Owners of small hill power stations need to replace worn-out sets on an existing penstock. They want a Turgo hydro turbine with its own inlet valve, driving a horizontal 1,000 rpm generator. The stations run day and night, mostly unattended. In dry months the flow falls to half, and generation must go on. After rain the water carries fine sand.

The penstock rises through the floor to an upward-facing EN 1092 DN400 PN16 flange (16 holes of 30 mm on 525 mm), 90 mm below the top of the concrete plinth. Used water falls into an open pit under the plinth. The generator's coupling takes eight 32 mm pins on a 206 mm circle. The station supplies 400 V three-phase, 24 V from a battery, and a control cabinet.

The maker is an iron foundry with a machine shop. It also pours stainless steel, but not the 13-4 grade. It cannot recover hard tooling from 20 sets a year.

| Target | Limit |
|---|---|
| Output at 105 m net head | At least 270 kW from at most 0.43 m³/s |
| Runaway | Rotor survives 1,800 rpm |
| Water pressure | 13 bar in a surge; tested at 20 bar |
| Full closing of the valve | No faster than 25 s, to spare the penstock |
| Loss of load or of any supply | Water off the wheel within 0.5 s |
| Hand effort, valve and resetting | At most 200 N, without power |
| Plan | 3.5 × 2.4 m |
| Height above the penstock flange | 1.15 m |
| Dry mass | 1,700 kg |
| Works cost, without generator and cabinet | €45,000 |

# The design

## What 105 m of head settles

The ideal jet speed is √(2 × 9.81 × 105) = 45.4 m/s; I allow 44.3 after nozzle loss. I aim for 300 kW, which leaves a margin over 270. At an assumed efficiency of 76% that takes 300 / (9.81 × 105 × 0.76) = 0.383 m³/s, so the jet is 105 mm across.

The blades should move at a little under half the jet's speed. At 1,000 rpm a pitch circle of 400 mm runs at 20.9 m/s, or 0.46 of ideal.

The loads follow:

- Shaft torque is 300,000 / 104.7 = 2,865 N·m.
- A fully stopped jet pushes with 383 kg/s × 44.3 = 17 kN.
- The shut valve is held on its seat by the static 10.3 bar. Over a 125 mm seat less a 40 mm rod that is 11.3 kN.

## One jet, low down, at 22.5°

| Choice | Taken | Rejected, and why |
|---|---|---|
| Jets | One of 105 mm | Two of 74 mm suit the wheel better, but speed still fixes the 400 mm pitch circle, and valve, drive and deflector double. The cost aim decides. |
| Jet angle | 22.5°; footprint on the wheel 105 / sin 22.5° = 274 mm | At 15° the footprint is 406 mm, longer than the pitch diameter. At 30° the handwheel swings out and the plan becomes 2.41 m wide. |
| Regulation | Spear in the nozzle | Behind a butterfly valve, a fixed nozzle at half flow gives a 22 m/s jet, hardly faster than the blades. |
| Emergency stop | Deflector, then slow closing | Stopping 3.05 m/s in the pipe at once adds about 30 bar. |
| Inlet | Tight reducing bend, jet 370 mm above the flange | An elbow of 600 mm radius puts the hood's top at 600 + 200 + 405 = 1,205 mm. |
| Casing walls | 16 mm in the ribbed base, 14 mm in the hood | 25 mm adds at least 9 mm to some 4.1 m² of wall, or 4.1 × 9 × 7.2 = 266 kg, and breaks the mass limit. |

## Runner and shaft

Twenty spoon-shaped blades stand between a hub and an outer ring, 606 mm across. Seen from a moving blade, the water arrives at atan(16.95 / 20) = 40°, so the blade backs are ground to 40° at the inlet. The blades are 10 mm thick and keep that thickness at their roots, because the jet bends each one once a turn.

The C45 shaft is thinnest at the coupling, 85 mm. Shear there is 16 × 2,865,000 / (π × 85³) = 24 MPa, before the keyway's effect. The runner is shrunk on 0.08 mm tight and keyed.

Bearings stand 880 mm apart. A spherical roller bearing at the coupling locates the shaft; a cylindrical one lets it grow. A rubbing seal on 115 mm would run at 6 m/s all year, so nothing rubs. Flingers throw off the water, a gutter drains it, and a grease-filled labyrinth with 0.6 mm radial gaps guards each bearing.

## Getting the water off the wheel without power

A spring drives the deflector and an electromagnet holds it back, so any break in its 24 V circuit releases it. The spring gives 620 N cocked and 340 N at the end; the magnet holds 2,000 N.

The blade is rolled to 306 mm about its own pivot, so the 17 kN passes through the pivot and hardly turns it. Cocked, its lip stands 73 mm above the jet's axis; tripped, 68 mm below. Both clear the 62.5 mm radius of the mouth. Air under the spring's collar cushions the end of the stroke.

## A valve for motor and hand

The 125 mm mouth has 1.4 times the jet's area, which leaves room for contraction. The spear travels 100 mm. Its rod leaves through the back of the bend, so screw and gears stay dry.

An 8-pole motor drives through 18:112 and 25:87 teeth and a 6 mm lead. At 690 rpm the spear moves 690 / 21.65 × 6 = 191 mm/min, or 31 s for the stroke. The screw is self-locking.

At its rated torque the motor would give about 155 N·m at the drive nut. A clutch slips at 80 (95 to break away). With a screw of 30% efficiency that limits thrust to 2π × 0.3 × 95 / 0.006 = 30 kN. The 16 mm cross pin then carries 30,000 / (2 × 201) = 75 MPa in shear. The shut switch acts 1 mm early; the motor runs on for a second and seats the spear through the clutch.

A spring keeps the handwheel disengaged while the motor runs. Pushed in 8 mm, its pins enter a collar keyed to the layshaft.

## Materials and processes at 20 a year

| Pieces | Material | Process, and what it asks |
|---|---|---|
| Base, hood, yoke, gear case and cover | Cast iron | Cast round foam patterns, without hard tooling; stress-relieved, then machined on the joints |
| Bearing caps | Cast iron | Cast; housings finished together with the base |
| Bend, nozzle holder, trip frame | Ductile iron | Foam-pattern casting; tougher under surge and shock |
| Runner | Stainless 316L | Sand casting with cores; ground and balanced |
| Mouth ring, spear tip | Stainless 420 | Turned, hardened against sand, ground |
| Main shaft, rods, link pins | C45 and stainless steels | Turned from bar |
| Drive nut, rod and handwheel bushes | Bronze | Turned |
| Gears | C45, 42CrMo4 | Turned and hobbed |
| Deflector | Stainless 304 | Laser-cut blade and cheeks welded to a turned hub, then bored |
| Guide plate, links, trip guard, switch carriers | Mild steel S235 | Laser cut, folded where needed |

Bearings, motor, magnet, switches, gauge, seals, friction rings, keys and fasteners are bought.

## Order of assembly

1. Level the base; fit the deflector and its shaft.
2. Build the injector complete, pressure-test it, and draw it onto the port's 16 studs.
3. Build the rotor on the bench, lower it in, centre the labyrinths, then fit caps, covers and hood.
4. Set the clutch, close the gearbox, and add crosshead, yoke, gearbox, guide pin and plate, handwheel and motor.
5. Cage the trip spring on its rod, build the trip unit, bolt it on and link it.
6. Fit gauge, switches, box and cables.

## Check against the brief

| Target | Verdict |
|---|---|
| 270 kW from 0.43 m³/s | To be tested; 300 kW from 0.383 expected |
| 1,800 rpm | To be tested. The rim runs at 57 m/s; the ring's own hoop stress is 8,000 × 57² = 26 MPa |
| 13 bar, test 20 bar | To be tested. Bend hoop stress at 20 bar is 2.0 × 200 / 18 = 22 MPa |
| Closing no faster than 25 s | Met by motor: 31 s loaded, 29 s at its no-load 750 rpm. By hand it takes 58 turns, so only more than two a second would beat 25 s |
| Water off within 0.5 s | To be tested; about 0.25 s estimated. The time the cabinet's overspeed and mains relays take to notice a lost load counts too, and has to be settled |
| 200 N by hand | To be tested with friction and the deflector's weight. Handwheel: 95 / 3.48 / 0.17 = 161 N, where the clutch slips, and 51 N to hold the wheel in. Lever: 568 × 93 / 348 = 152 N at its worst point, plus up to 13 N from its return spring |
| Plan 3.5 × 2.4 m | Met: 3.11 × 2.13 m |
| Height 1.15 m | Met: 1.00 m over the lifting lugs |
| Mass 1,700 kg | 1,500 kg estimated; to be weighed |
| €45,000 | Not costed; quotes and shop hours must be added up before release. One injector, foam patterns, a runner poured in-house and standard bought units serve it |
| Half flow in dry months | To be tested; the spear keeps the jet fast, but output there isn't worked out |
| Day and night, unattended | Not shown; bearing life and greasing intervals have to be calculated |
| Flange and coupling | Met: 16 holes of 30 mm on 525 mm, 90 mm below the base; eight 32 mm pins on 206 mm |

These weak spots stay open:

- 316L wears sooner in sandy water than 13-4 would. The buyer must say how often a runner may be replaced; if 316L wears out sooner than that, a 13-4 one must be bought in.
- The pitch circle is only 3.8 jet diameters, which is low and costs efficiency. The output test must show at least 270 / (9.81 × 105 × 0.43) = 61%.
- The stress range at the blade roots, estimated at 75 MPa, needs a fatigue sum for cast 316L in water before release, and testing.
- A failed battery or 400 V supply drops the deflector but leaves the spear open, as its motor then cannot run. Water then runs to waste until the supply returns or someone shuts the spear by hand, and someone must always come to cock the deflector. I have to ask the buyer whether unattended stations can live with that; if not, the spear needs stored energy to close it, and the deflector a powered reset.

design.py (build123d, millimetres) builds the pieces and their assembly, and ends with product, the parts list, where each made piece names the folder of its shop programs. Part 1 of 6:

FILE: design.py
"""Horizontal single-jet Turgo turbine, 300 kW at 105 m and 1,000 rpm, with a motor-driven spear valve and a spring-tripped jet deflector."""

import math

from build123d import *


CUT = Mode.SUBTRACT


def sin(angle):
    return math.sin(math.radians(angle))


def cos(angle):
    return math.cos(math.radians(angle))


def tan(angle):
    return math.tan(math.radians(angle))


def on_circle(d, count, start=0, centre=(0, 0)):
    return [(centre[0] + d / 2 * cos(start + 360 * k / count), centre[1] + d / 2 * sin(start + 360 * k / count)) for k in range(count)]


def corners(x, y):
    return [(-x, -y), (x, -y), (x, y), (-x, y)]


# Main axes. Stations (_S) run along the jet, outward from where it passes under the shaft.
JET_ANGLE = 22.5
PITCH_D = 400
SHAFT_Z = 570
JET_Z = SHAFT_Z - PITCH_D / 2
JET_X, RUNNER_X = 200, 216  # the jet enters the runner's face 39 before the shaft's plane, and touches the pitch circle inside the blades
FOOT_Z = 90  # the plinth stands above the inlet face
SIDES = (-1, 1)

# Castings
DRAFT = 2
BLEND_R, ROUND_R, SMALL_BLEND_R, EDGE_R, ROOT_R = 12, 8, 6, 5, 3
SPOT = 1.5  # depth of a spot face
SPOT_D = {8: 15, 10: 22, 12: 20, 16: 32, 20: 40}

# Base, heights from its underside
WALL, RIB_T = 16, 14
FOOT_W, FOOT_L, FOOT_T, FOOT_R = 1220, 1520, 20, 230
BOX_W, BOX_L, BOX_R, BOX_EDGE_R, BOX_DRAFT = 1000, 1280, 80, 50, 2.5
DECK_H = 460
SPLIT_H = SHAFT_Z - FOOT_Z
ANCHORS = corners(240, 692) + corners(548, 260)
ANCHOR_BOSS_D, ANCHOR_BOSS_H, ANCHOR_BOSS_L, ANCHOR_BOSS_LEAN, ANCHOR_HOLE = 106, 32, 44, 25, 33  # for M24 foundation bolts
PLINTH_OUT, PLINTH_H, PLINTH_LEAN = 11, 50, 18
PEDESTAL_L, PEDESTAL_FLARE, PEDESTAL_R = 356, 34, 12
STUD_BOSS_D, STUD_BOSS_H, GUTTER_D = 48, 54, 138
RIB_FOOT_H, END_RIBS = 250, [(-138, -1), (-138, 1), (138, 1)]  # x and end; the port takes the place of the fourth
PORT_S, PORT_D, PORT_BORE, PORT_T, PORT_DEPTH, PORT_WALL, PORT_BLEND_R = 680, 480, 340, 51, 130, 18, 30
PORT_FLARE = [(0, 200), (150, 200), (182, 400, 400), (PORT_D / 2, 560, 150)]
PORT_THROAT = [(0, 190), (132, 190), (165, 402), (PORT_D / 2 - PORT_WALL, 564, 60)]
PORT_STUDS, STUD_DEPTH = on_circle(425, 16, 11.25), 32
HOLDER_SCREWS = on_circle(425, 4, 45)

# Hood
HOOD_R, HOOD_W, HOOD_EDGE_R, HOOD_DRAFT, HOOD_WALL = 405, 564, 105, 2, 14
RIM_W, RIM_L, RIM_R, RIM_T = 646, 920, 100, 20
HOOD_BOLTS, HOOD_BOLT_DEPTH = corners(138, 434) + corners(302, 350) + corners(304, 185), 23
HOOD_DOWELS, DOWEL_D, DOWEL_DEPTH = [(0, -434), (0, 434)], 12, 30
LUG_Y, LUG_Z, LUG_R, LUG_W, LUG_L, LUG_HOLE = 205, 392, 42, 56, 110, 36
SPLASH_D, SPLASH_IN_X, SPLASH_WALL, SPLASH_BORE, DRAIN_D = 236, 246, 14, 119, 24  # flinger chambers

# Main bearings to ISO 15: 22220 locates the shaft at the coupling, NU2220 lets it grow
BEARING_X, BEARING_BORE, BEARING_D, BEARING_W, BEARING_EDGE = 440, 100, 180, 46, 2.1
HOUSING_D, HOUSING_W, CAP_EAR_T = 250, 144, 28
SHOULDER_BORE, LOCATING_RING_D, LOCATING_RING_W = BEARING_D - 16, BEARING_D - 0.2, 10
PEDESTAL_H = SPLIT_H - HOUSING_D / 2 - 5  # where the cover's seat begins
CAP_STUDS = corners(35, 152)
CAP_DOWELS = [(0, -160), (0, 160)]
GREASE_BOSS_D, GREASE_BOSS_LEAN, GREASE_HEAD_D = 38, 20, 26
GREASE_H, GREASE_DEPTH, GREASE_HOLE, GREASE_HEAD, GREASE_KEY, PLUG_TAIL = HOUSING_D / 2 + 4, 18, 6, 7, 8, 15
COVER_T, COVER_FLOOR, COVER_SPIGOT_WALL = 22, 6, 9
COVER_SCREWS, COVER_SCREW_DEPTH = on_circle(220, 8, 22.5), 22
COVER_DRAIN = (-70, 0)  # lets spent grease out
GREASE_WAY, GREASE_WAY_AT, GREASE_WAY_H = (48, 10), -20, BEARING_D / 2 + 4  # a channel in the seat's unloaded crown, from the plug to the room behind the bearing
SEAL_W, INNER_SEAL_D, INNER_SEAL_X, LABYRINTH_BORE = 12, 140, 374, 124  # the labyrinth's groove and lands; nothing rubs on the shaft
LABYRINTH_GAP, LABYRINTH_FLOAT, LABYRINTH_X, LABYRINTH_W = 0.6, 1.5, 352, 40  # radial and axial gaps, which the grease fills
THROWER_D, THROWER_W = 132, BEARING_X - HOUSING_W / 2 - LABYRINTH_FLOAT - LABYRINTH_X
FIN_AT, FIN_W, RING_GROOVE_W = INNER_SEAL_X + SEAL_W / 2 - LABYRINTH_X, SEAL_W - 2 * LABYRINTH_FLOAT, 4
COVER_GROOVES, COVER_GROOVE_D = [(8.5, 12.5), (15.5, 19.5)], 103  # grease grooves round the shaft, on the dry side
SEAL_AT = INNER_SEAL_X - BEARING_X
HOUSING_BORES = [(BEARING_D, HOUSING_W / 2, -BEARING_W / 2 - LOCATING_RING_W), (SHOULDER_BORE, HOUSING_W / 2, SEAL_AT + SEAL_W + 6),
                 (LABYRINTH_BORE, HOUSING_W / 2, -HOUSING_W / 2), (INNER_SEAL_D, SEAL_AT + SEAL_W, SEAL_AT)]  # seat, grease room, the labyrinth's lands and groove

# Shaft and coupling
SHAFT_D, NECK_D, END_D, BODY_D, COLLAR_D, COLLAR_W = 115, 95, 85, 120, 150, 25
LOCK_NUT_X, LOCK_THREAD_L, LOCK_PITCH = BEARING_X + BEARING_W / 2, 24, 2
COUPLING_X, COUPLING_L, COUPLING_D, COUPLING_W, COUPLING_HUB_D = -828, 213, 280, 98, 156
COUPLING_PCD, COUPLING_PIN_D, COUPLING_WEB = 206, 32, 42
COUPLING_PINS = on_circle(COUPLING_PCD, 8, 22.5)
BALANCE_D, BALANCE_DEPTH, BALANCE_AT, BALANCE_ANGLE, DRILL_POINT = 16, 1, 12, 50, 118  # drilled in the rim to balance it
COUPLING_DISH = [(COUPLING_D / 2 - 9, COUPLING_W), (COUPLING_D / 2 - 12, COUPLING_WEB, 6), (COUPLING_HUB_D / 2, COUPLING_WEB, 6)]
END_RECESS_D, END_RECESS_L, END_PLATE_T, END_BOLTS, END_BOLT_DEPTH = 110, 30, 12, on_circle(44, 2), 26
COUPLING_KEY_X = COUPLING_X + (END_RECESS_L + COUPLING_L) / 2
COUPLING_KEY, RUNNER_KEY = (22, 14, 160), (32, 18, 125)  # DIN 6885 A
FLINGER_X, FLINGER_D, FLINGER_W, FLINGER_BORE = 270, 186, 30, SHAFT_D + 0.06
FLINGER_HUB_D, FLINGER_LIP, FLINGER_ROOT, FLINGER_SCREW_AT = 148, 3, 9, 20
SPLASH_DRAINS = [(side * (FLINGER_X + FLINGER_W / 2), 0) for side in SIDES]
GUTTER_DRAINS, GUTTER_DRAIN_D = [(side * (RIM_W / 2 + 20), 0) for side in SIDES], 12

# Runner
BLADES, RUNNER_D, RUNNER_BORE, HUB_L, RING_W = 20, 606, 125, 150, 48
BLADE_IN, BLADE_OUT = 58, 18  # angles of the hollow side to the runner's face
BLADE_T, BLADE_SUNK, ROOT_SUNK, RING_ROOT_R = 10, 12, 0.15, 4  # the jet bends each blade once a turn, most where it meets the ring
SPOON_R, SPOON_L, SPOON_END_R, SPOON_CURL = 68, 150, 76, 98  # the hollow runs straight from the hub, and curls back at the ring
SPOON_CENTRE = (204, -60, -BLADE_SUNK - SPOON_R * cos(BLADE_IN))
INLET_BEVEL, INLET_EDGE, BEVEL_H = 40, 3, 12  # the back is ground down to a thin edge, along the oncoming water
BEVEL_L, BEVEL_CURL, BEVEL_RUN_OUT = 46, 39, 40  # across the jet's width; the roots keep their full thickness
BEVEL_FOOT = (SPOON_END_R - SPOON_R + (SPOON_R + INLET_EDGE) * sin(BLADE_IN) + BEVEL_H / tan(INLET_BEVEL), (SPOON_R + INLET_EDGE) * cos(BLADE_IN) - BEVEL_H)
RUNNER_HUB = [(0, 0), (132, 0), (114, -60, 60), (112, -HUB_L), (0, -HUB_L)]
RUNNER_RING = [(RUNNER_D / 2 - 31, 0), (RUNNER_D / 2 - 16, 0), (RUNNER_D / 2, -35), (RUNNER_D / 2, 1 - RING_W), (RUNNER_D / 2 - 1, -RING_W), (RUNNER_D / 2 - 25, -RING_W, 6)]  # coned to pass the deflector
RUNNER_EYE = [(RUNNER_BORE / 2 + 1, 0), (RUNNER_BORE / 2, -1), (RUNNER_BORE / 2, 2.5 - HUB_L), (RUNNER_BORE / 2 + 2.5, -HUB_L)]
PULLER_HOLES, PULLER_DEPTH = on_circle(184, 2, 90), 24

# Main shaft from the coupling on: diameter and end of each step
COUPLING_SEAT, BEARING_SEAT, RUNNER_SEAT = END_D + 0.06, BEARING_BORE + 0.02, RUNNER_BORE + 0.08  # coupling and runner are shrunk on
SHAFT_X = COUPLING_X + END_RECESS_L + 1
SHAFT_STEPS = [(COUPLING_SEAT, COUPLING_X + COUPLING_L), (NECK_D, -LOCK_NUT_X - LOCK_THREAD_L), (BEARING_BORE, -LOCK_NUT_X - 3), (BEARING_BORE - 3, 1 - LOCK_NUT_X),
               (BEARING_SEAT, BEARING_W - LOCK_NUT_X), (SHAFT_D, -230), (BODY_D, RUNNER_X - HUB_L - COLLAR_W), (COLLAR_D, RUNNER_X - HUB_L), (RUNNER_SEAT, RUNNER_X - 2),
               (BODY_D - 3, RUNNER_X + 2), (BODY_D, RUNNER_X + LOCK_THREAD_L), (SHAFT_D, LOCK_NUT_X - BEARING_W), (BEARING_SEAT, LOCK_NUT_X - 1),
               (BEARING_BORE - 3, LOCK_NUT_X + 3), (BEARING_BORE, LOCK_NUT_X + LOCK_THREAD_L)]
SHAFT_THREADS = [(BODY_D, RUNNER_X + 2, RUNNER_X + LOCK_THREAD_L), *[(BEARING_BORE, side * (LOCK_NUT_X + 3), side * (LOCK_NUT_X + LOCK_THREAD_L)) for side in SIDES]]
SHAFT_KEYS = [(END_D, COUPLING_KEY, COUPLING_KEY_X), (RUNNER_BORE, RUNNER_KEY, RUNNER_X - HUB_L / 2)]

# Inlet bend; its inlet is EN 1092 DN400 PN16
INLET_S, INLET_D, INLET_T, INLET_BORE, INLET_PCD, INLET_HOLE = 1510, 580, 26, 400, 525, 30
INLET_BOLTS = on_circle(INLET_PCD, 16, 11.25)
BEND_S, NECK_BORE, BEND_WALL, NECK_HUB_L, NECK_HUB_T, NECK_HUB_RAMP = 1010, 300, 18, 150, 10, 16
HOLDER_T, NECK_FLANGE_T, NUT_FACE_D = 22, 28, 382
NECK_S = PORT_S + HOLDER_T
HOLDER_SPIGOT, SPIGOT_L = 370, 4
GAUGE_S, GAUGE_H, STANDPIPE_L, EYE_S, TOP_PAD_H, TOP_PAD_W, TOP_PAD_LEAN = 964, 430, 164, 1088, 200, 72, 12
EYE_DEPTH, TAPPING_DEPTH, TAPPING_D, PIPE_PITCH, PIPE_TAIL, PIPE_BORE, TAIL_BORE = 34, 21, 8, 1.5, 18, 12, 10
STANDPIPE_D, PIPE_FOOT_D, PIPE_FOOT_T, PIPE_FOOT_H, PIPE_STEP = 22, 49, 9, 14, 55
SOCKET_D, SOCKET_L, SOCKET_FLATS, SOCKET_DEPTH, SOCKET_THREAD = 36, 44, 32, 20, 17.5  # M20x1.5 gauge socket, EN 837-1
BYPASS_S, BYPASS_U, BYPASS_D, BYPASS_T, BYPASS_BORE, BYPASS_BLEND_R = 936, 192, 146, 18, 66, 10
BLANK_D, BLANK_T, BLANK_FLOOR, BYPASS_WAY, BYPASS_DEPTH = 86, 6, 10, 50, 20
BYPASS_PCD = 116
BYPASS_SCREWS, BYPASS_JACK = on_circle(BYPASS_PCD, 6, 30), on_circle(BYPASS_PCD, 1)
YOKE_S, YOKE_FLANGE_D, YOKE_FLANGE_T, YOKE_SPIGOT, BOX_FLANGE_T = 1734, 320, 28, 190, 34
YOKE_BOLTS = on_circle(276, 6)
STUFFING_S, STUFFING_D, STUFFING_BLEND_R, STUFFING_RIB_T, STUFFING_RIB_H = 1262, 166, 25, 24, 120
SLEEVE_S, SLEEVE_D = 1302, 100  # leads the spear into the stuffing box

# O-rings, bore and cord
PORT_RING, HOLDER_RING, MOUTH_O_RING, BYPASS_RING, PIPE_RING, PIVOT_RING, SHAFT_RING = (360, 5), (335, 5), (184, 3), (62, 3), (22, 3), (34, 3.5), (114, 3)
SQUEEZED = 0.8
SHAFT_RING_GROOVE = (SHAFT_D + 2 * SQUEEZED * SHAFT_RING[1], FIN_AT - RING_GROOVE_W / 2, FIN_AT + RING_GROOVE_W / 2)

# Nozzle and spear
MOUTH_S, MOUTH_D, MOUTH_RING_D, MOUTH_RING_L, THROAT_D, MOUTH_SPIGOT, MOUTH_LAND = 380, 125, 228, 32, 170, 178, 3
MOUTH_FIT = MOUTH_SPIGOT - 0.06
MOUTH_SCREWS, MOUTH_SCREW_DEPTH, MOUTH_COUNTERBORE = on_circle(206, 8, 22.5), 14, (15.5, 9, 1)
STROKE, SPEAR_ANGLE, SPEAR_D, SPEAR_L, SPEAR_NECK_D, SPEAR_NECK_L = 100, 27.5, 154, 255, 52, 24
TIP_S = MOUTH_S + MOUTH_LAND - MOUTH_D / 2 / tan(SPEAR_ANGLE)  # shut on the seat
ROD_D, ROD_S, ROD_END_S = 40, TIP_S + SPEAR_L, 1826
ROD_FIT, ROD_WAY = ROD_D - 0.06, ROD_D + 2
REGISTER_D, REGISTER_L, TAIL_THREAD, TAIL_RELIEF = 25, 22, 26, 6  # the tip goes on the rod by a register and M24
TAIL_L = REGISTER_L + TAIL_RELIEF + TAIL_THREAD
TIP_SOCKET = (REGISTER_L + 2, TAIL_L + 5)  # depths of its bore and of its thread
TIP_FLATS, TIP_FLAT_L, TIP_SCREW_AT, TIP_GROOVE_D, TIP_GROOVE_W = 46, 18, 11, 23, 7  # a set screw in the register's groove locks it at any angle
COTTER_SOCKET_D, COTTER_SPIGOT_L, COTTER_GAP = 28, 42, 0.5  # the screw's plain spigot is held in the rod by the guide pin
SUPPORT_S, SUPPORT_D, SUPPORT_HUB_L, SUPPORT_WAIST, SUPPORT_RIBS = 632, 316, 110, 30, 4
SUPPORT_L = NECK_S + SPIGOT_L - SUPPORT_S
SUPPORT_HUB = [(0, 0), (35, 0), (39, SUPPORT_WAIST, 40), (37, SUPPORT_L + 4), (24, SUPPORT_HUB_L), (0, SUPPORT_HUB_L)]
SUPPORT_RIB = [(3, 5, 2.5), (5.5, SUPPORT_WAIST, 20), (4, SUPPORT_L - 5, 3.5)]
SUPPORT_RING = [(NECK_BORE / 2, 0), (SUPPORT_D / 2 - 1, 0), (SUPPORT_D / 2 + 0.04, 3), (SUPPORT_D / 2 + 0.04, SUPPORT_L), (NECK_BORE / 2 + 0.5, SUPPORT_L), (NECK_BORE / 2 - 1, SUPPORT_WAIST, 60)]
ROD_BUSH_D, ROD_BUSH_L, ROD_BUSH_AT = 52, 70, 7
ROD_BUSH_BORE = ROD_D + 0.1  # closes by 0.04 when pressed in, which leaves the rod 0.12 of play
BUSH_CLIP_GROOVE = (55, ROD_BUSH_AT - 2.15, ROD_BUSH_AT)  # DIN 472
PACKING_D, PACKING_T, PACKINGS, PACKING_S = 60, 6, 5, 1660
PACKING_VEE, PACKING_LIP, SPREADER_T, BACKING_T = 4, 0.6, 8, 12  # the lips are drawn as moulded
STUFFING_BORES = [(PACKING_D, PACKING_S), (ROD_BUSH_D, PACKING_S - ROD_BUSH_L), (ROD_WAY, PACKING_S - ROD_BUSH_L - 15)]
GLAND_L, GLAND_T, GLAND_W, GLAND_EAR_D = 50, 14, 78, 32
GLAND_SPAN, GLAND_STUD_DEPTH = 116, 21
GLAND_EARS, GLAND_STUDS = on_circle(GLAND_SPAN, 2), on_circle(GLAND_SPAN, 2, 90)  # above and below the rod, so that a ratchet reaches both nuts through the yoke's window

# Yoke and spear screw
YOKE_D, YOKE_BORE = 204, 172
YOKE_RECESS, YOKE_RECESS_DEPTH = YOKE_BORE - 8, 5  # inside of the grooves that take its spigots
YOKE_L, REAR_FLANGE_D, REAR_FLANGE_T = 408, 264, 20
YOKE_CONE_D, YOKE_CONE_L, YOKE_BLEND_R = 216, 120, 4
YOKE_DRAIN_D, YOKE_DRAIN_AT = 12, 160  # lets out what weeps from the gland
WINDOW_S, WINDOW_L, WINDOW_D, WINDOW_END_D, WINDOW_RIM, WINDOW_U = 1850, 206, 108, 72, 13, 113
CROSSHEAD_D, CROSSHEAD_FLATS, CROSSHEAD_L, GUIDE_PIN_D, CROSS_PIN_D, CROSS_PIN_THREAD = 84, 78, 36, 20, 16, 20
GUIDE_PIN_KEY, GUIDE_WASHER = 8, (13, 24, 2.5)
CROSSHEAD_S = ROD_END_S - CROSSHEAD_L / 2
SCREW_D, LEAD, SCREW_L, SCREW_RELIEF = 32, 6, 384, (8, 18)  # Tr32x6, ISO 2904
SCREW_END_D, SCREW_END_L = 24, 60  # butts on the thrust cap when the spear is open
THREAD_DEPTH, THREAD_ROOT, THREAD_FLANK, THREAD_START, NUT_THREAD_L = 3.5, 2.05, 15, 15, 54
PLATE_U, PLATE_T, PLATE_S, PLATE_L, PLATE_W = 108, 12, 1782, 320, 184
PLATE_SCREWS, PLATE_SCREW_DEPTH = [(s, v) for s in (1856, 2088) for v in (-78, 78)], 18

# Opening scale on the yoke
POINTER_AT, POINTER_SEAT, POINTER_SEAT_D, POINTER_TAIL, POINTER_RELIEF, POINTER_DEPTH = 9, 41, 10, 9, 2, 11
POINTER_D, POINTER_L, POINTER_TIP_L, POINTER_FLATS, POINTER_FLAT_L = 8, 78, 5, 6, 12
SCALE_S, SCALE_V, SCALE_L, SCALE_W, SCALE_T = CROSSHEAD_S + POINTER_AT + STROKE / 2, 101, 156, 30, 2
SCALE_SEAT, SCALE_SLOT = (SCALE_L + 2, SCALE_W + 2), (STROKE + POINTER_D + 6, POINTER_D + 2)
SCALE_SCREWS, SCALE_SCREW_DEPTH = [(side * 67, 0) for side in SIDES], 8
TICK_W, TICK_DEPTH = 1, 0.3
TICKS = [((k - 5) * STROKE / 10, -7, -10 if k % 5 else -13) for k in range(11)]  # tenths of the opening: place, from, to

# Gear case, depths from its rear face
CASE_S = YOKE_S + YOKE_L
CASE_L, LID_T, CASE_WALL, CASE_BACK, CASE_RIM, CASE_RIM_T, LID_WALL = 137, 33, 10, 14, 31, 20, 14
CASE_W, CASE_TOP, CASE_BOTTOM, CASE_CROWN = 396, 332, -124, 135
FRONT_S = CASE_S + CASE_L + LID_T
LAY_V, MOTOR_V, MOTOR_PAD, MOTOR_RECESS, MOTOR_NECK_D, MOTOR_NECK_L = 140, 270, 27, 19, 100, 30
FILLER_AT, FILLER_V, FILLER_SEAT, FILLER_HEAD, FILLER_KEY = 70, CASE_TOP + 5, 50, 8, 10
FILLER_BOSS = [(0, CASE_TOP - 10), (36, CASE_TOP - 10), (27, FILLER_V), (0, FILLER_V)]
# The cover carries the spear's seating thrust, up to 16 kN on its lowest screw: it sits iron on iron under M10 screws of class 10.9, each drawn to 38 kN (65 N m)
LID_SCREWS, LID_COUNTERBORE = [(0, 316), (0, -108)] + [(side * u, v) for side in SIDES for u, v in ((158, 256), (182, 104), (158, -48))], (17, 11)
LID_RING, LID_RING_INSET = (400, 3), 25  # an O-ring inside the screws holds the oil
LID_DOWELS, LID_DOWEL_D, LID_DOWEL_DEPTH = [(182, 160), (-182, 48)], 8, 13
LID_SLOT = (LID_DOWEL_D + 1, LID_DOWEL_D)  # in the cover, for the second dowel; it points at the first
LID_JACKS, JACK_RELIEF = [(182, 185), (-182, 23)], 13  # flush screws that lift the cover off its dowels
CASE_SCREWS, CASE_BOSS_D, CASE_BOSS_H = corners(46, 109), 24, 30
THRUST_BOSS_D, LAY_BOSS_D, PINION_BOSS_D = 112, 76, 92
MOTOR_BOLTS, MOTOR_BOLT_DEPTH = on_circle(165, 4, 45), 21  # IEC 60072 flange FF165
MOTOR_FLANGE_D, MOTOR_SPIGOT, MOTOR_D, MOTOR_L, MOTOR_SHAFT_D = 200, 130, 168, 340, 24
FAST_MODULE, FAST_PINION, FAST_WHEEL, FAST_AT, FAST_W, FAST_BORE = 2, 18, 112, 100, 22, 35
SLOW_MODULE, SLOW_PINION, SLOW_WHEEL, SLOW_AT, SLOW_W, SLOW_BORE = 2.5, 25, 87, 48, 30, 55
FAST_TEETH, SLOW_TEETH = (FAST_AT - 2, FAST_AT + FAST_W + 2), (SLOW_AT - 2, SLOW_AT + SLOW_W + 2)  # of the pinions
FAST_KEY, WHEEL_KEY, MOTOR_KEY = (10, 8, 28), (8, 7, 18), (8, 7, 40)  # DIN 6885 A
FAST_KEY_AT = FAST_AT + FAST_W / 2
SLOW_RECESS_D, SLOW_WEB, FAST_HUB_D, FAST_HUB, SPACER_D = 118, (6, SLOW_W - 6), 58, (-6, FAST_W + 6), 39
NUT_WAIST_D, NUT_COLLAR_D, NUT_SHOULDER_D, NUT_FLATS, NUT_L = 54, 68, 52, 50, 174
LAY_NECK_D, LAY_COLLAR_D, PINION_COLLAR_D, PINION_NECK_D = 32, 44, 46, 28
WEB_HOLES, WEB_HOLE_D = on_circle(162, 6), 28
BACKLASH = 0.2
BALL = {"6008": (40, 68, 15), "6204": (20, 47, 14), "6205": (25, 52, 15), "6206": (30, 62, 16)}  # sealed on the gears' side and greased, as they run above the oil
TAPER, NUT_SEAL, NOSE_SEAL, LAY_SEAL = (45, 85, 20.75), (45, 65, 8), (40, 52, 7), (30, 42, 7)  # 30209 and lip seals
REAR_SEAT, FRONT_SEAT, TAPER_ANGLE, THRUST_BOSS_H, LAY_RELIEF = 14, 142, 15, 35, (44, 3)
CAGE_ROOM, PINION_SHOULDER_D, PINION_WAY = (75, 3), 62, 69  # abutments of the 30209 and the 6008, and the 6008's way past the rim
OIL_LEVEL, OIL_PLUG_KEY, BREATHER_D, NIPPLE_AT = 50, 6, 2, 30  # the fast wheel dips 18 deep
PINION_COLLAR, SCREW_ROOM = REAR_SEAT + 24, (SCREW_D + 4, ROD_END_S + SCREW_L + SCREW_END_L + STROKE - FRONT_S)
THRUST_CAP_PAD, SHIM = 4, (CAGE_ROOM[0], TAPER[1] - 0.2, 0.5)  # the shim is chosen to leave the taper bearings 0.05 of end play
PINION_SOCKET = (-20, 22, 27)  # mouth, end of the keyway, floor
PINION_CAP_D, LAY_CAP_D, THRUST_CAP_D, CAP_T, CAP_SINK, LAY_CAP_H, THRUST_CAP_H = 82, 104, 146, 10, 4, 30, 70
LAY_NOSE_D, THRUST_NOSE_D, NOSE_LEAN = 60, 50, 5
NOSE_ROOM, NIPPLE_U = NUT_L - CASE_L - LID_T + 1, THRUST_NOSE_D / 2 + 4
PINION_CAP_SCREWS, LAY_CAP_SCREWS, THRUST_CAP_SCREWS, CAP_SCREW_DEPTH = on_circle(63, 4, 45), on_circle(84, 6), on_circle(118, 6, 30), 17
LID_SEATS = [(0, TAPER[1], 8, THRUST_CAP_SCREWS, THRUST_CAP_D), (LAY_V, BALL["6206"][1], 6, LAY_CAP_SCREWS, LAY_CAP_D), (MOTOR_V, BALL["6204"][1], 6, PINION_CAP_SCREWS, PINION_CAP_D)]
WHEEL_S, WHEEL_D, WHEEL_HUB_L, WHEEL_RIM_S, WHEEL_RIM_W, SPOKES, SPOKE_AT = 2366, 340, 54, 2444, 34, 5, 60
WHEEL_SEAT_D, WHEEL_PLAY, WHEEL_WASHER_T, WHEEL_THREAD_L = 26, 0.05, 6, 32
WHEEL_AT, WHEEL_NEAR = WHEEL_S - CASE_S, WHEEL_RIM_S - WHEEL_S
WHEEL_MIDDLE, WHEEL_FAR = WHEEL_NEAR + WHEEL_RIM_W / 2, WHEEL_NEAR + WHEEL_RIM_W
WHEEL_FOOT_D, WHEEL_HUB_D, WHEEL_LIP_D, WHEEL_DISH_D, WHEEL_EDGE_R = 76, 90, 308, 300, 6
WHEEL_RIM = [(WHEEL_LIP_D / 2, WHEEL_NEAR), (WHEEL_D / 2, WHEEL_NEAR, WHEEL_EDGE_R), (WHEEL_D / 2, WHEEL_FAR, WHEEL_EDGE_R), (WHEEL_LIP_D / 2, WHEEL_FAR)]
SPOKE_ROOT_T, SPOKE_END_T, SPOKE_TAPER, SPOKE_CROTCH = 26, 18, 3, 34
OPENING_D, OPENING_ROOT_R, OPENING_CORNER_R = 274, 36, 14
WHEEL_WASHER_D, WHEEL_NUT_D, WHEEL_NUT_L, WHEEL_NUT_FLATS, WHEEL_NUT_FLAT_L, WHEEL_NUT_DEPTH = 82, 52, 46, 46, 18, 30

# Dog clutch in the handwheel's hub, depths from its back. A spring holds the wheel out, loose on the layshaft; pushed in, its pins enter the keyed collar
WHEEL_PUSH, WHEEL_JOURNAL_END = 8, WHEEL_HUB_L + 1
DOG_AT, DOG_L, DOG_D, DOG_T, DOG_HUB_D, DOG_SCREW_AT = -18, 20, 64, 8, 44, 6
DOG_PCD, DOG_PIN_D, DOG_PIN_L, DOG_HOLE = 52, 6, 20, 7
DOG_FACE, DOG_PINS, DOG_HOLES = DOG_AT + DOG_L, on_circle(DOG_PCD, 3, 15), on_circle(DOG_PCD, 12, 15)
DOG_PIN_AT, DOG_PIN_FLOOR, DOG_KEY_AT = DOG_FACE + 1.5, 26, WHEEL_AT + DOG_AT + DOG_L / 2
WHEEL_BUSH_D, WHEEL_BUSH_BORE, WHEEL_BUSH_AT = 32, WHEEL_SEAT_D + 0.06, DOG_FACE + WHEEL_PUSH
WHEEL_SPRING_WIRE, WHEEL_SPRING_D, WHEEL_SPRING_COILS, WHEEL_SPRING_FREE, WHEEL_SPRING_L = 2, 38, 3, 60, 24  # 42 N out, 51 N pushed in
WHEEL_BORES = [(DOG_D + 2, WHEEL_BUSH_AT + 1), (WHEEL_SPRING_D + 2, DOG_FACE + WHEEL_SPRING_L), (WHEEL_BUSH_D, WHEEL_HUB_L)]  # shroud of the collar, spring pocket, bush seat
WHEEL_THREAD = (WHEEL_AT + WHEEL_JOURNAL_END + 5, WHEEL_AT + WHEEL_JOURNAL_END + WHEEL_THREAD_L)

# Slip clutch between slow wheel and drive nut, set by its nut to 80 N m in oil
LINING, CLUTCH_PLATE_D, CLUTCH_PLATE_T, CLUTCH_PLAY = (55.5, 110, 3), 114, 5.5, 0.3
DISC_SPRING, DISC_FREE, DISC_FITTED = (57, 112, 3), 6.9, 5  # DIN 2093 C 112, pressing with 9 kN
CLUTCH_NUT, CLUTCH_RELIEF_D = (SLOW_BORE, 75, 11), 52
LININGS_AT = (SLOW_AT + SLOW_WEB[0] - LINING[2], SLOW_AT + SLOW_WEB[1])
CLUTCH_PLATES_AT = (LININGS_AT[0] - CLUTCH_PLATE_T, LININGS_AT[1] + LINING[2])
DISC_AT = CLUTCH_PLATES_AT[1] + CLUTCH_PLATE_T
CLUTCH_THREAD = (DISC_AT + 3, DISC_AT + DISC_FITTED + CLUTCH_NUT[2] + 1)

# Deflector
PIVOT_S, PIVOT_V, PIVOT_D, PIVOT_BUSH_D, PIVOT_BUSH_L, PIVOT_COLLAR = 480, -170, 40, 44, 38, (53, 2)  # ISO 3547 flanged bushes
PIVOT_GAP, PIVOT_OUT, PIVOT_IN = 87, 260, -137  # faces of the base's bosses, from the jet
PIVOT_BOSS_D, PIVOT_FIT, PIVOT_RING_AT = 76, PIVOT_D - 0.05, PIVOT_OUT - 20
PIVOT_ARM, PIVOT_ARM_T = [(0, -32), (0, 32), (-180, 22), (-180, -28)], 42
VISOR_R, VISOR_T, VISOR_FROM, VISOR_TO = 306, 12, 5, 34.5  # the lip parks 73 above the jet's axis and falls to 68 below it
CHEEK_GAP, CHEEK_T = MOUTH_D + 19, 12
VISOR_MIDDLE, VISOR_W = (VISOR_FROM + VISOR_TO) / 2, CHEEK_GAP + CHEEK_T
VISOR_LIP, VISOR_LAND, VISOR_BEVEL = 16, 2, 35
CHEEK_FRONT, CHEEK_BACK = [(-40, 36, 30), (112, 70, 30), (111, 265, 25), (20, 286, 3)], [(200, 6, 70), (16, -42, 30), (-40, -42, 30)]
VISOR_HUB_D, VISOR_HUB_L, VISOR_SEAT_D, VISOR_PINS, VISOR_PIN_D = 60, 169, 56, (-30, 30), 10
ARM_L, ARM_T, SWING, ARM_HUB_D, ARM_HUB_H, ARM_EYE_D, ARM_FLAT = 194, 16, 33, 72, 28, 32, 33
ARM_WEB_T, ARM_ROOT_W, ARM_END_W = 9, 58, 22
ARM_EYE = (-ARM_L * sin(SWING / 2), ARM_L * cos(SWING / 2))
ARM_KEY, ARM_KEY_AT, ARM_SCREW_AT = (12, 8, 32), 9, 16

# Trip unit, beside the bend
TRIP_U, TRIP_V, TRIP_PAD_U, TRIP_WEB_T = 275, 75, 205, 16
BARREL_S, BARREL_END_S, BARREL_D, BARREL_BORE, BARREL_FLOOR = 770, 1080, 96, 60, 25
BARREL_SCREWS, BARREL_SCREW_DEPTH, BARREL_CAP_T, BARREL_CAP_L = on_circle(80, 4, 45), 16, 16, 60
BARREL_CORE, BARREL_LEAD_IN, BLEED_AT, BLEED_D = BARREL_BORE - 4, 3, BARREL_FLOOR + 5, 2.5  # the air under the spring collar cushions the end of the trip
LINER_D, BUFFER_ROOM_D = 65, BARREL_BORE + 2
LINER_FIT, BARREL_SPIGOT_D, BARREL_SPIGOT_L = LINER_D - 0.1, LINER_D - 0.05, 3
TRIP_BUSH_D, TRIP_BUSH_L, TRIP_ROD_WAY = 23, 25, 22  # ISO 3547 bushes
VENT_SLOT, VENT_DEPTH = (46, 6), 3  # vents and drains the spring's side
TRIP_PAD = (830, 1030, -62, 40)  # from, to, bottom, top
TRIP_FEET, TRIP_FOOT_W = (860, 1000), 30
TRIP_BOLTS, TRIP_BOLT_DEPTH = [(s, v) for s in TRIP_FEET for v in (-42, 2)], 22
BARREL_WEB, BARREL_WEB_S = [(-62, -56), (-50, -56), (-14, -38), (-38, -8), (-62, -43)], (842, 1040)  # joins the barrel to the frame's back
GUIDE_BOSS = [(0, 10), (25, 10), (22, BARREL_CAP_L - 1, 4), (0, BARREL_CAP_L)]
STOP_AT, STOP_NOSE_R, STOP_ROOT, STOP_ROOT_D = 226, 16, (BARREL_END_S + 36, TRIP_V + 16), 56
TRIP_ROD_D, BUFFER_D, BUFFER_T, PISTON_D, PISTON_T, SPRING_PILOT_D, SPRING_PILOT_L = 20, 54, 10, BARREL_BORE - 0.3, 20, 43, 12
PISTON_SEAL, PISTON_LIP, PISTON_GROOVE, PISTON_PIN_AT = (50, BARREL_BORE, 7), 0.5, (6, 13.5), 25  # the lips are drawn as moulded
SPRING_WIRE, SPRING_D, SPRING_COILS, SPRING_FREE = 5, 55, 20, 385  # 340 N tripped, 620 N cocked
LEVER_S, LEVER_V, LEVER_LEAN, LEVER_L, FORK_L, FORK_T, FORK_W, FORK_GAP = 1305, -10, 33, 348, 240, 24, 74, 52
CRANK_R = (TRIP_V - LEVER_V) / cos(LEVER_LEAN)  # the fork's pins are level with the rod when it is parked
TRIP_TRAVEL = 2 * CRANK_R * sin(LEVER_LEAN)
FORK_PIN_D, FORK_PIN_L, LOST_MOTION = 12, 20, 6  # the pins only push; the tripped catch stops short of them, also on a squeezed buffer
CATCH_L, CATCH_W, CATCH_TOP, CATCH_UNDER = 44, 48, 24, 16
CATCH_S = LEVER_S - TRIP_TRAVEL / 2 + FORK_PIN_D / 2 + LOST_MOTION + CATCH_L / 2
CATCH_THREAD, CATCH_DEPTH, JAM_NUT_T, EYE_GAP = 20, 23, 8, 3
# A nut on the rod's long thread draws the cap down the free spring. It stays on the rod's shoulder, and takes the spring before the cap's screws are half out
CAGING_SEAT, CAGING_SEAT_D, CAGING_GAP, CAGING_WASHER, CAGING_LAND, CAGING_RELIEF = 58, 33, 6, (17, 30, 3), 2.5, 6.5
CAGING_S = BARREL_END_S + CAGING_SEAT + CAGING_GAP
ROD_EYE_L, ROD_EYE_H, ROD_EYE_W, ROD_EYE_NECK, ROD_TAIL, ROD_TAIL_RELIEF, TAIL_DEPTH = 38, 30, 28, 17, 14, 3, 17
ROD_EYE_S = BARREL_S - EYE_GAP - TRIP_TRAVEL - ROD_EYE_L
TRIP_ROD_L, CATCH_TAIL = CAGING_S - ROD_EYE_S - ROD_EYE_L, CATCH_S - CATCH_L / 2 + CATCH_THREAD - CAGING_S
COLLAR_S, COLLAR_PIN_D, TRIP_ROD_FIT = BARREL_S + BARREL_FLOOR + BUFFER_T, 6, TRIP_ROD_D - 0.08
COLLAR_PIN_AT, SPRING_L = COLLAR_S + PISTON_PIN_AT - ROD_EYE_S - ROD_EYE_L, BARREL_END_S - BARREL_SPIGOT_L - COLLAR_S - PISTON_T
FORK_HEEL, FORK_BRIDGE, FORK_SHOULDER_R, FORK_CROTCH_R = 14, 22, 24, 18
HANDLE_TAIL, HANDLE_D, HANDLE_COLLAR, HANDLE_NECK_D, KNOB_D = 20, 24, 8, 18, 34
ARM_TOP = (PIVOT_S - ARM_L * sin(SWING / 2), PIVOT_V + ARM_L * cos(SWING / 2))
LINK_L, LINK_W, LINK_T = math.dist(ARM_TOP, (ROD_EYE_S, TRIP_V)), 28, 6
LINK_RISE = math.degrees(math.atan2(TRIP_V - ARM_TOP[1], ROD_EYE_S - ARM_TOP[0]))
PIN_D, PIN_HEAD_D, PIN_HEAD_T, PIN_END, LUG_T = 12, 18, 4, 5, 29
SHELF_V, SHELF_S, SHELF_END_S, SHELF_RAMP, SHELF_T, SHELF_U = -30, 1050, 1562, 60, 16, 38
LEVER_LUG = [(26, SHELF_V - LEVER_V), (16, 17, 14)]
RETURN_R, ANCHOR_S, ANCHOR_D, ANCHOR_L, ANCHOR_NECK_AT, HOOK_GROOVE, HOOK_R = 45, 1160, 10, 50, 45, 3, 7  # a spring brings the lever back to its lug after cocking
RETURN_ENDS = (ANCHOR_S, SHELF_V - SHELF_T + ANCHOR_NECK_AT), (LEVER_S - RETURN_R * sin(LEVER_LEAN), LEVER_V + RETURN_R * cos(LEVER_LEAN))
RETURN_RISE = math.degrees(math.atan2(RETURN_ENDS[1][1] - RETURN_ENDS[0][1], RETURN_ENDS[1][0] - ANCHOR_S))
RETURN_WIRE, RETURN_D, RETURN_COILS, RETURN_FREE, RETURN_L = 1.8, 16, 32, 80, math.dist(*RETURN_ENDS) - 2 * HOOK_R  # 35 N parked, 98 N at the far end
MAGNET_D, MAGNET_L, MAGNET_THREAD, MAGNET_LEAD = 80, 40, 14, 30  # holds the rod cocked for as long as it has current
ARMATURE_T, ARMATURE_SEAT, ARMATURE_PAD, ARMATURE_SCREW_DEPTH = 12, 5, (6.6, 24, 3), 15
ARMATURE_S = CATCH_S + CATCH_L / 2 + ARMATURE_PAD[2]
MAGNET_S = ARMATURE_S + ARMATURE_T + TRIP_TRAVEL
GUARD_S, GUARD_T, GUARD_FOOT, GUARD_TOP, GUARD_FOLD, GUARD_ROOF, GUARD_POST, GUARD_POST_W = 1390, 5, -36, 149, 76, 100, 196, 20
GUARD_TAIL, GUARD_CLIPS = [(SHELF_END_S, 30, 20), (1664, 66, 6), (1664, 108, 6)], [(1590, 120), (1652, 88)]  # carries the magnet's cable to the yoke
GUARD_SCREWS, ROOF_SCREW_DEPTH = [(1412, -20), (1540, -20)], 14
POST_S, POST_L, POST_T, POST_H, POST_FOOT_L, POST_FOOT_H = MAGNET_S + MAGNET_L, 30, 30, GUARD_TOP - GUARD_T - SHELF_V, 86, 20
POST = [(0, 0), (POST_FOOT_L, 0), (POST_FOOT_L, POST_FOOT_H, ROOT_R), (POST_L, POST_FOOT_H, BLEND_R), (POST_L, POST_H), (0, POST_H)]
POST_SCREWS = [(52, 0), (74, 0)]

# Switches and junction box
SWITCH_V, SWITCH_W, SWITCH_H, SWITCH_T, SWITCH_PUSH, ROLLER_D = 26, 30, 50, 16, 3, 12
SWITCH_BEYOND = 5  # a switch opens at 1.8 of its travel, with the spear 1 short of its stop; when shutting, the motor runs on for a second and seats it through the clutch
SWITCH_STATIONS = (CROSSHEAD_S - SWITCH_BEYOND, CROSSHEAD_S + STROKE + SWITCH_BEYOND)
ROLLER_REACH = (GUIDE_PIN_D + ROLLER_D) / 2
SWITCH_LIFT = SWITCH_PUSH - ROLLER_REACH + math.sqrt(ROLLER_REACH ** 2 - SWITCH_BEYOND ** 2)
SWITCH_SCREWS = [(-10, 30), (10, 30)]
CARRIER_W, CARRIER_H, CARRIER_T, CARRIER_SET, CARRIER_SCREWS = 42, 66, 5, 3, [(-10, 58), (10, 58)]
JBOX_S, JBOX_W, JBOX_H, JBOX_T, JBOX_WALL, JBOX_FLOOR = 2008, 140, 200, 76, 4, 7
JBOX_SCREWS, JBOX_LID_SCREWS, BOX_WASHER_T = corners(40, 50), corners(61, 91), 1
RAIL_SCREWS, RAIL_L, RAIL_H = [(-54, 0), (54, 0)], 124, 7.5
TERMINAL_W, TERMINAL_L, TERMINAL_H, TERMINAL_ENTRY = 5.2, 46, 40, 20
TERMINAL_X = [(k - 8.5) * TERMINAL_W for k in range(18)]  # PE, U, V, W, then pairs: thermal protector, shut switch, open switch, magnet, its contact, selector, stop button
ENTRY_H = JBOX_FLOOR + RAIL_H + TERMINAL_ENTRY
MOTOR_GLAND_X, SMALL_GLAND_X, SITE_GLAND_X, SIDE_GLAND_Y = -30, (-5, 16), (-22, 22), 64
MOTOR_ENTRY, LARGE_CABLE_D = (-95, 108), 8.9
CLIP_ANGLE, CLIP_W, CLIP_T, CLIP_LOOP, CLIP_SCREW_DEPTH, SMALL_CABLE_D = 30, 12, 1.6, (12, 4.4), 12, 5.6
PLATE_CLIP, CLIP_POST_L = (1850, SIDE_GLAND_Y - CLIP_LOOP[0]), 30
BUTTONS, BUTTON_D, BUTTON_HOLE, BUTTON_L = [(-44, -62), (44, -62)], 22, 22.3, 16  # hand/motor selector and stop button in the lid, IEC 60947-5-1
BEZEL_D, BEZEL_H, BUTTON_STEM, BUTTON_PUSH, CONTACT_W, CONTACT_L = 30, 10, 14, 5, 30, 34

# Coarse pitch, clearance hole, across flats, hexagon head, nut height, socket head
METRIC = {4: (0.7, 4.5, 7, 2.8, 3.2, 7), 5: (0.8, 5.5, 8, 3.5, 4.7, 8.5), 6: (1, 6.6, 10, 4, 5.2, 10), 8: (1.25, 9, 13, 5.3, 6.8, 13), 10: (1.5, 11, 16, 6.4, 8.4, 16),
          12: (1.75, 13.5, 18, 7.5, 10.8, 18), 16: (2, 17.5, 24, 10, 14.8, 24), 20: (2.5, 22, 30, 12.5, 18, 30), 24: (3, 26, 36, 15, 21.5, 36)}
CENTRE = [(0, 0)]
CHAMFER = 1
BUSH_GRIP = 0.05  # of a bronze bush in its seat
SEAT_GRIP, BALL_GRIP = 0.02, 0.01  # of a bearing ring that is pressed on or in; less in a ball bearing's bore (k5)


def jet_plane(height):
    """x across the jet to the right, y up, z along the jet toward the handwheel."""
    return Plane((JET_X, 0, height), x_dir=(cos(JET_ANGLE), sin(JET_ANGLE), 0), z_dir=(sin(JET_ANGLE), -cos(JET_ANGLE), 0))


def side_plane(z=0, y=0):
    """On a piece that lies along the jet: x along the jet, y up, z to the left."""
    return Plane((0, y, z), x_dir=(0, 0, 1), z_dir=(-1, 0, 0))


def top_plane(z=0, x=0):
    """On a piece that lies along the jet: z up."""
    return Plane((x, 0, z), x_dir=(1, 0, 0), z_dir=(0, 1, 0))


BASE_JET = jet_plane(JET_Z - FOOT_Z)
BASE_SHAFT = Plane((0, 0, SPLIT_H), x_dir=(0, 1, 0), z_dir=(1, 0, 0))
BASE_PIVOT = Plane(BASE_JET.from_local_coords((0, PIVOT_V, PIVOT_S)), x_dir=-BASE_JET.z_dir, z_dir=BASE_JET.x_dir)
BASE_HOUSINGS = [Plane((side * BEARING_X, 0, SPLIT_H), x_dir=(0, side, 0), z_dir=(side, 0, 0)) for side in SIDES]
BASE_STUDS, BASE_DOWELS = ([(side * BEARING_X + x, y) for side in SIDES for x, y in places] for places in (CAP_STUDS, CAP_DOWELS))
COUPLING_RIM = Plane((0, 0, BALANCE_AT), x_dir=(0, 0, 1), z_dir=(cos(BALANCE_ANGLE), sin(BALANCE_ANGLE), 0)).offset(COUPLING_D / 2)
YOKE_SIDE, FRAME_SIDE, CAP_SIDE = side_plane(-YOKE_S), side_plane(-BARREL_S, -TRIP_V), side_plane(-BARREL_END_S, -TRIP_V)
YOKE_CLIP = Plane((0, 0, YOKE_FLANGE_T / 2), x_dir=(0, 0, 1), z_dir=(cos(CLIP_ANGLE), sin(CLIP_ANGLE), 0)).offset(YOKE_FLANGE_D / 2)
YOKE_TOP = Plane((0, SCALE_V, SCALE_S - YOKE_S), x_dir=(0, 0, 1), z_dir=(0, 1, 0))
YOKE_DRAIN = Plane((0, 0, YOKE_DRAIN_AT), x_dir=(0, 0, 1), z_dir=(0, 1, 0))
LID_SLOT_AT = Plane(LID_DOWELS[1], x_dir=Vector(LID_DOWELS[0]) - LID_DOWELS[1], z_dir=(0, 0, 1))
BEND_SIDE, BEND_INLET, BEND_FACE = side_plane(-NECK_S), top_plane(INLET_S - NECK_S).offset(-JET_Z), YOKE_S - NECK_S
BEND_BYPASS, BEND_GAUGE, BEND_EYE = side_plane(BYPASS_S - NECK_S), top_plane(GAUGE_S - NECK_S), top_plane(EYE_S - NECK_S)


def turned(profile, at=Plane.XY, mode=Mode.ADD):
    """Revolves corners (radius, z) or (radius, z, fillet) about the plane's z."""
    with BuildSketch(Plane(at.origin, x_dir=at.x_dir, z_dir=-at.y_dir)) as half:
        add(outline(profile))
    revolve(half.sketch, Axis(at.origin, at.z_dir), mode=mode)

def outline(points):
    """A face with corners (x, y) or (x, y, fillet)."""
    with BuildSketch() as face:
        flat = [p[:2] for p in points]
        turning = sum(a[0] * b[1] - a[1] * b[0] for a, b in zip(flat, flat[1:] + flat[:1]))
        Polygon(*(flat if turning > 0 else flat[::-1]), align=None)
        for point in points:
            if len(point) == 3:
                fillet(face.vertices().sort_by_distance((*point[:2], 0))[0], point[2])
    return face.sketch


def mirrored(half):
    """The corners of an outline that is symmetric about its y axis."""
    return half + [(-x, *rest) for x, *rest in half[::-1]]


def plate(points, z0, z1, at=Plane.XY, mode=Mode.ADD):
    extrude(at.offset(z0) * outline(points), z1 - z0, dir=at.z_dir, mode=mode)


def block(x0, x1, y0, y1, z0, z1, at=Plane.XY, mode=Mode.ADD, r=0):
    plate([(x, y, r) if r else (x, y) for x, y in ((x0, y0), (x1, y0), (x1, y1), (x0, y1))], z0, z1, at, mode)


def boss(d, z0, z1, places=CENTRE, at=Plane.XY, mode=Mode.ADD):
    with BuildSketch(at.offset(z0)) as rounds:
        with Locations(*places):
            Circle(d / 2)
    extrude(rounds.sketch, z1 - z0, dir=at.z_dir, mode=mode)


def bore(d, z0, z1, places=CENTRE, at=Plane.XY):
    boss(d, z0, z1, places, at, CUT)


def slot(size, z0, z1, at=Plane.XY, mode=CUT):
    """size is its length along x and its width."""
    with BuildSketch(at.offset(z0)) as oblong:
        SlotOverall(*size)
    extrude(oblong.sketch, z1 - z0, dir=at.z_dir, mode=mode)


def tapped(m, face, depth, places=CENTRE, at=Plane.XY, pitch=None):
    """Threads from the face, along z by depth; the drill runs three pitches further."""
    pitch = pitch or METRIC[m][0]
    bore(m, face, face + depth, places, at)
    bore(m - pitch, face, face + depth + math.copysign(3 * pitch, depth), places, at)


def blend(casting, r=BLEND_R):
    """Fillets the seam that the last feature made."""
    fillet(casting.edges(Select.NEW), r)


def bolt_holes(m, seat, places, hole=None):
    """Through a cast flange from z = 0, with a spot face at the height seat."""
    bore(hole or METRIC[m][1], 0, seat, places)
    bore(SPOT_D[m], seat, seat + 3 * SPOT, places)


def drafted(sketch, z0, z1, at=Plane.XY):
    """A cast wall that leans in from z0 toward z1."""
    face = sketch.face()
    body = Solid.extrude_taper(face if face.normal_at().Z > 0 else -face, (0, 0, abs(z1 - z0)), DRAFT)
    add(at.location * Pos(0, 0, z0) * (body if z1 > z0 else body.mirror(Plane.XY)))


def shaft_profile(start, steps, edge=CHAMFER, root=0):
    """From start through steps (diameter, end), chamfered at both ends; with root, each shoulder has a fillet of up to that size, and a broken edge."""
    first, (last, end) = steps[0][0], steps[-1]
    profile = [(0, start), (first / 2 - edge, start), (first / 2, start + edge)]
    for (d, z), (next_d, _) in zip(steps, steps[1:]):
        low, high, way = min(d, next_d) / 2, max(d, next_d) / 2, 1 if next_d > d else -1
        ease = min(root, round((high - low) / 3, 1))
        broken = min(ease, CHAMFER)
        profile += ([(low, z, ease), (high - broken, z), (high, z + way * broken)] if ease else [(low, z), (high, z)])[::way]
    return profile + [(last / 2, end - edge), (last / 2 - edge, end), (0, end)]


def stepped(start, steps, edge=CHAMFER, root=0):
    turned(shaft_profile(start, steps, edge, root))


def hexagon(across, z0, z1, mode=Mode.ADD):
    plate(on_circle(across / cos(30), 6), z0, z1, mode=mode)


def key_socket(across, face):
    """A broached hexagon, with its pilot hole and room for the chips."""
    hexagon(across, face - 0.75 * across, face, CUT)
    bore(across + 0.2, face - across, face)


def flats(across, z0, z1):
    for side in SIDES:
        block(side * across / 2, side * across, -across, across, z0, z1, mode=CUT)


def key_depth(key):
    return {7: 4, 8: 5, 10: 6, 14: 9, 18: 11}[key[1]]


def keyway_top(d, key):
    return d / 2 - key_depth(key) + key[1] + 0.3


def key_seat(d, key, middle):
    """The DIN 6885 seat on a shaft's +x side."""
    with BuildSketch(Plane.YZ.offset(d / 2 - key_depth(key))) as seat:
        with Locations((0, middle)):
            SlotOverall(key[2], key[0], rotation=90)
    extrude(seat.sketch, key[1], mode=CUT)


def keyway(d, key, z0, z1):
    """The DIN 6885 way on a bore's +x side."""
    block(0, keyway_top(d, key), -key[0] / 2, key[0] / 2, z0, z1, mode=CUT)


def teeth(module, count, z0, z1):
    """A 20 degree involute spur gear with a tooth on +x."""
    pitch = module * count / 2
    base, root, tip = pitch * cos(20), pitch - 1.25 * module, pitch + module

    def unrolled(r):
        pressure = math.acos(min(base / r, 1))
        return math.degrees(math.tan(pressure) - pressure)

    def flank(r, k, side):
        angle = 360 * k / count + side * (90 / count - math.degrees(BACKLASH / 4 / pitch) + unrolled(pitch) - unrolled(r))
        return r * cos(angle), r * sin(angle)

    low = max(base, root)
    edges = []
    for k in range(count):
        for side in SIDES:
            edges.append(Edge.make_three_point_arc(*(flank(r, k, side) for r in (low, (low + tip) / 2, tip))))
            if low > root:
                edges.append(Edge.make_line(flank(root, k, side), flank(low, k, side)))
        edges += [Edge.make_line(flank(tip, k, -1), flank(tip, k, 1)), Edge.make_line(flank(root, k, 1), flank(root, k + 1, -1))]
    extrude(Plane.XY.offset(z0) * Face(Wire(edges)), z1 - z0, dir=(0, 0, 1))


def thread_groove(root, way, start, turns):
    """Cuts a right-hand groove of LEAD, which opens outward (1) or inward (-1) from the radius root."""
    rise = THREAD_DEPTH + 0.5
    mouth = THREAD_ROOT / 2 + rise * tan(THREAD_FLANK)
    section = Plane.XZ * outline([(root, -THREAD_ROOT / 2), (root + way * rise, -mouth), (root + way * rise, mouth), (root, THREAD_ROOT / 2)])
    path = Wire([Edge.make_helix(LEAD, LEAD, SCREW_D / 2)])
    turn = Solid.sweep(section.face(), path, is_frenet=True)
    add([Pos(0, 0, start + k * LEAD) * turn for k in range(turns)], mode=CUT, clean=False)


# ---------------------------------------------------------------- casing

def tapered_box(w, length, r, z0, z1, draft, edge_r=0):
    with BuildPart() as box:
        with BuildSketch(Plane.XY.offset(z0)):
            Rectangle(w, length)
        extrude(amount=z1 - z0, taper=draft)
        fillet([e for e in box.edges() if z0 + 1 < e.center().Z < z1 - 1], r)
        if edge_r:
            fillet(box.edges().group_by(Axis.Z)[-1], edge_r)
    return box.part


def splash_rooms(axis):
    for side in SIDES:
        bore(SPLASH_D - 2 * SPLASH_WALL, side * (SPLASH_IN_X + SPLASH_WALL), side * (RIM_W / 2 - SPLASH_WALL), at=axis)


def pedestals():
    inner, outer = BEARING_X - HOUSING_W / 2, BEARING_X + HOUSING_W / 2
    with BuildPart() as pair:
        plate([(inner, 0), (outer + PEDESTAL_FLARE, 0), (outer, PEDESTAL_H), (outer, SPLIT_H), (inner, SPLIT_H)], -PEDESTAL_L / 2, PEDESTAL_L / 2, Plane.XZ)
        fillet([e for e in pair.edges() if 0 < e.center().Z < SPLIT_H and abs(e.center().Y) > 1], PEDESTAL_R)
        mirror(about=Plane.YZ)
    return pair.part
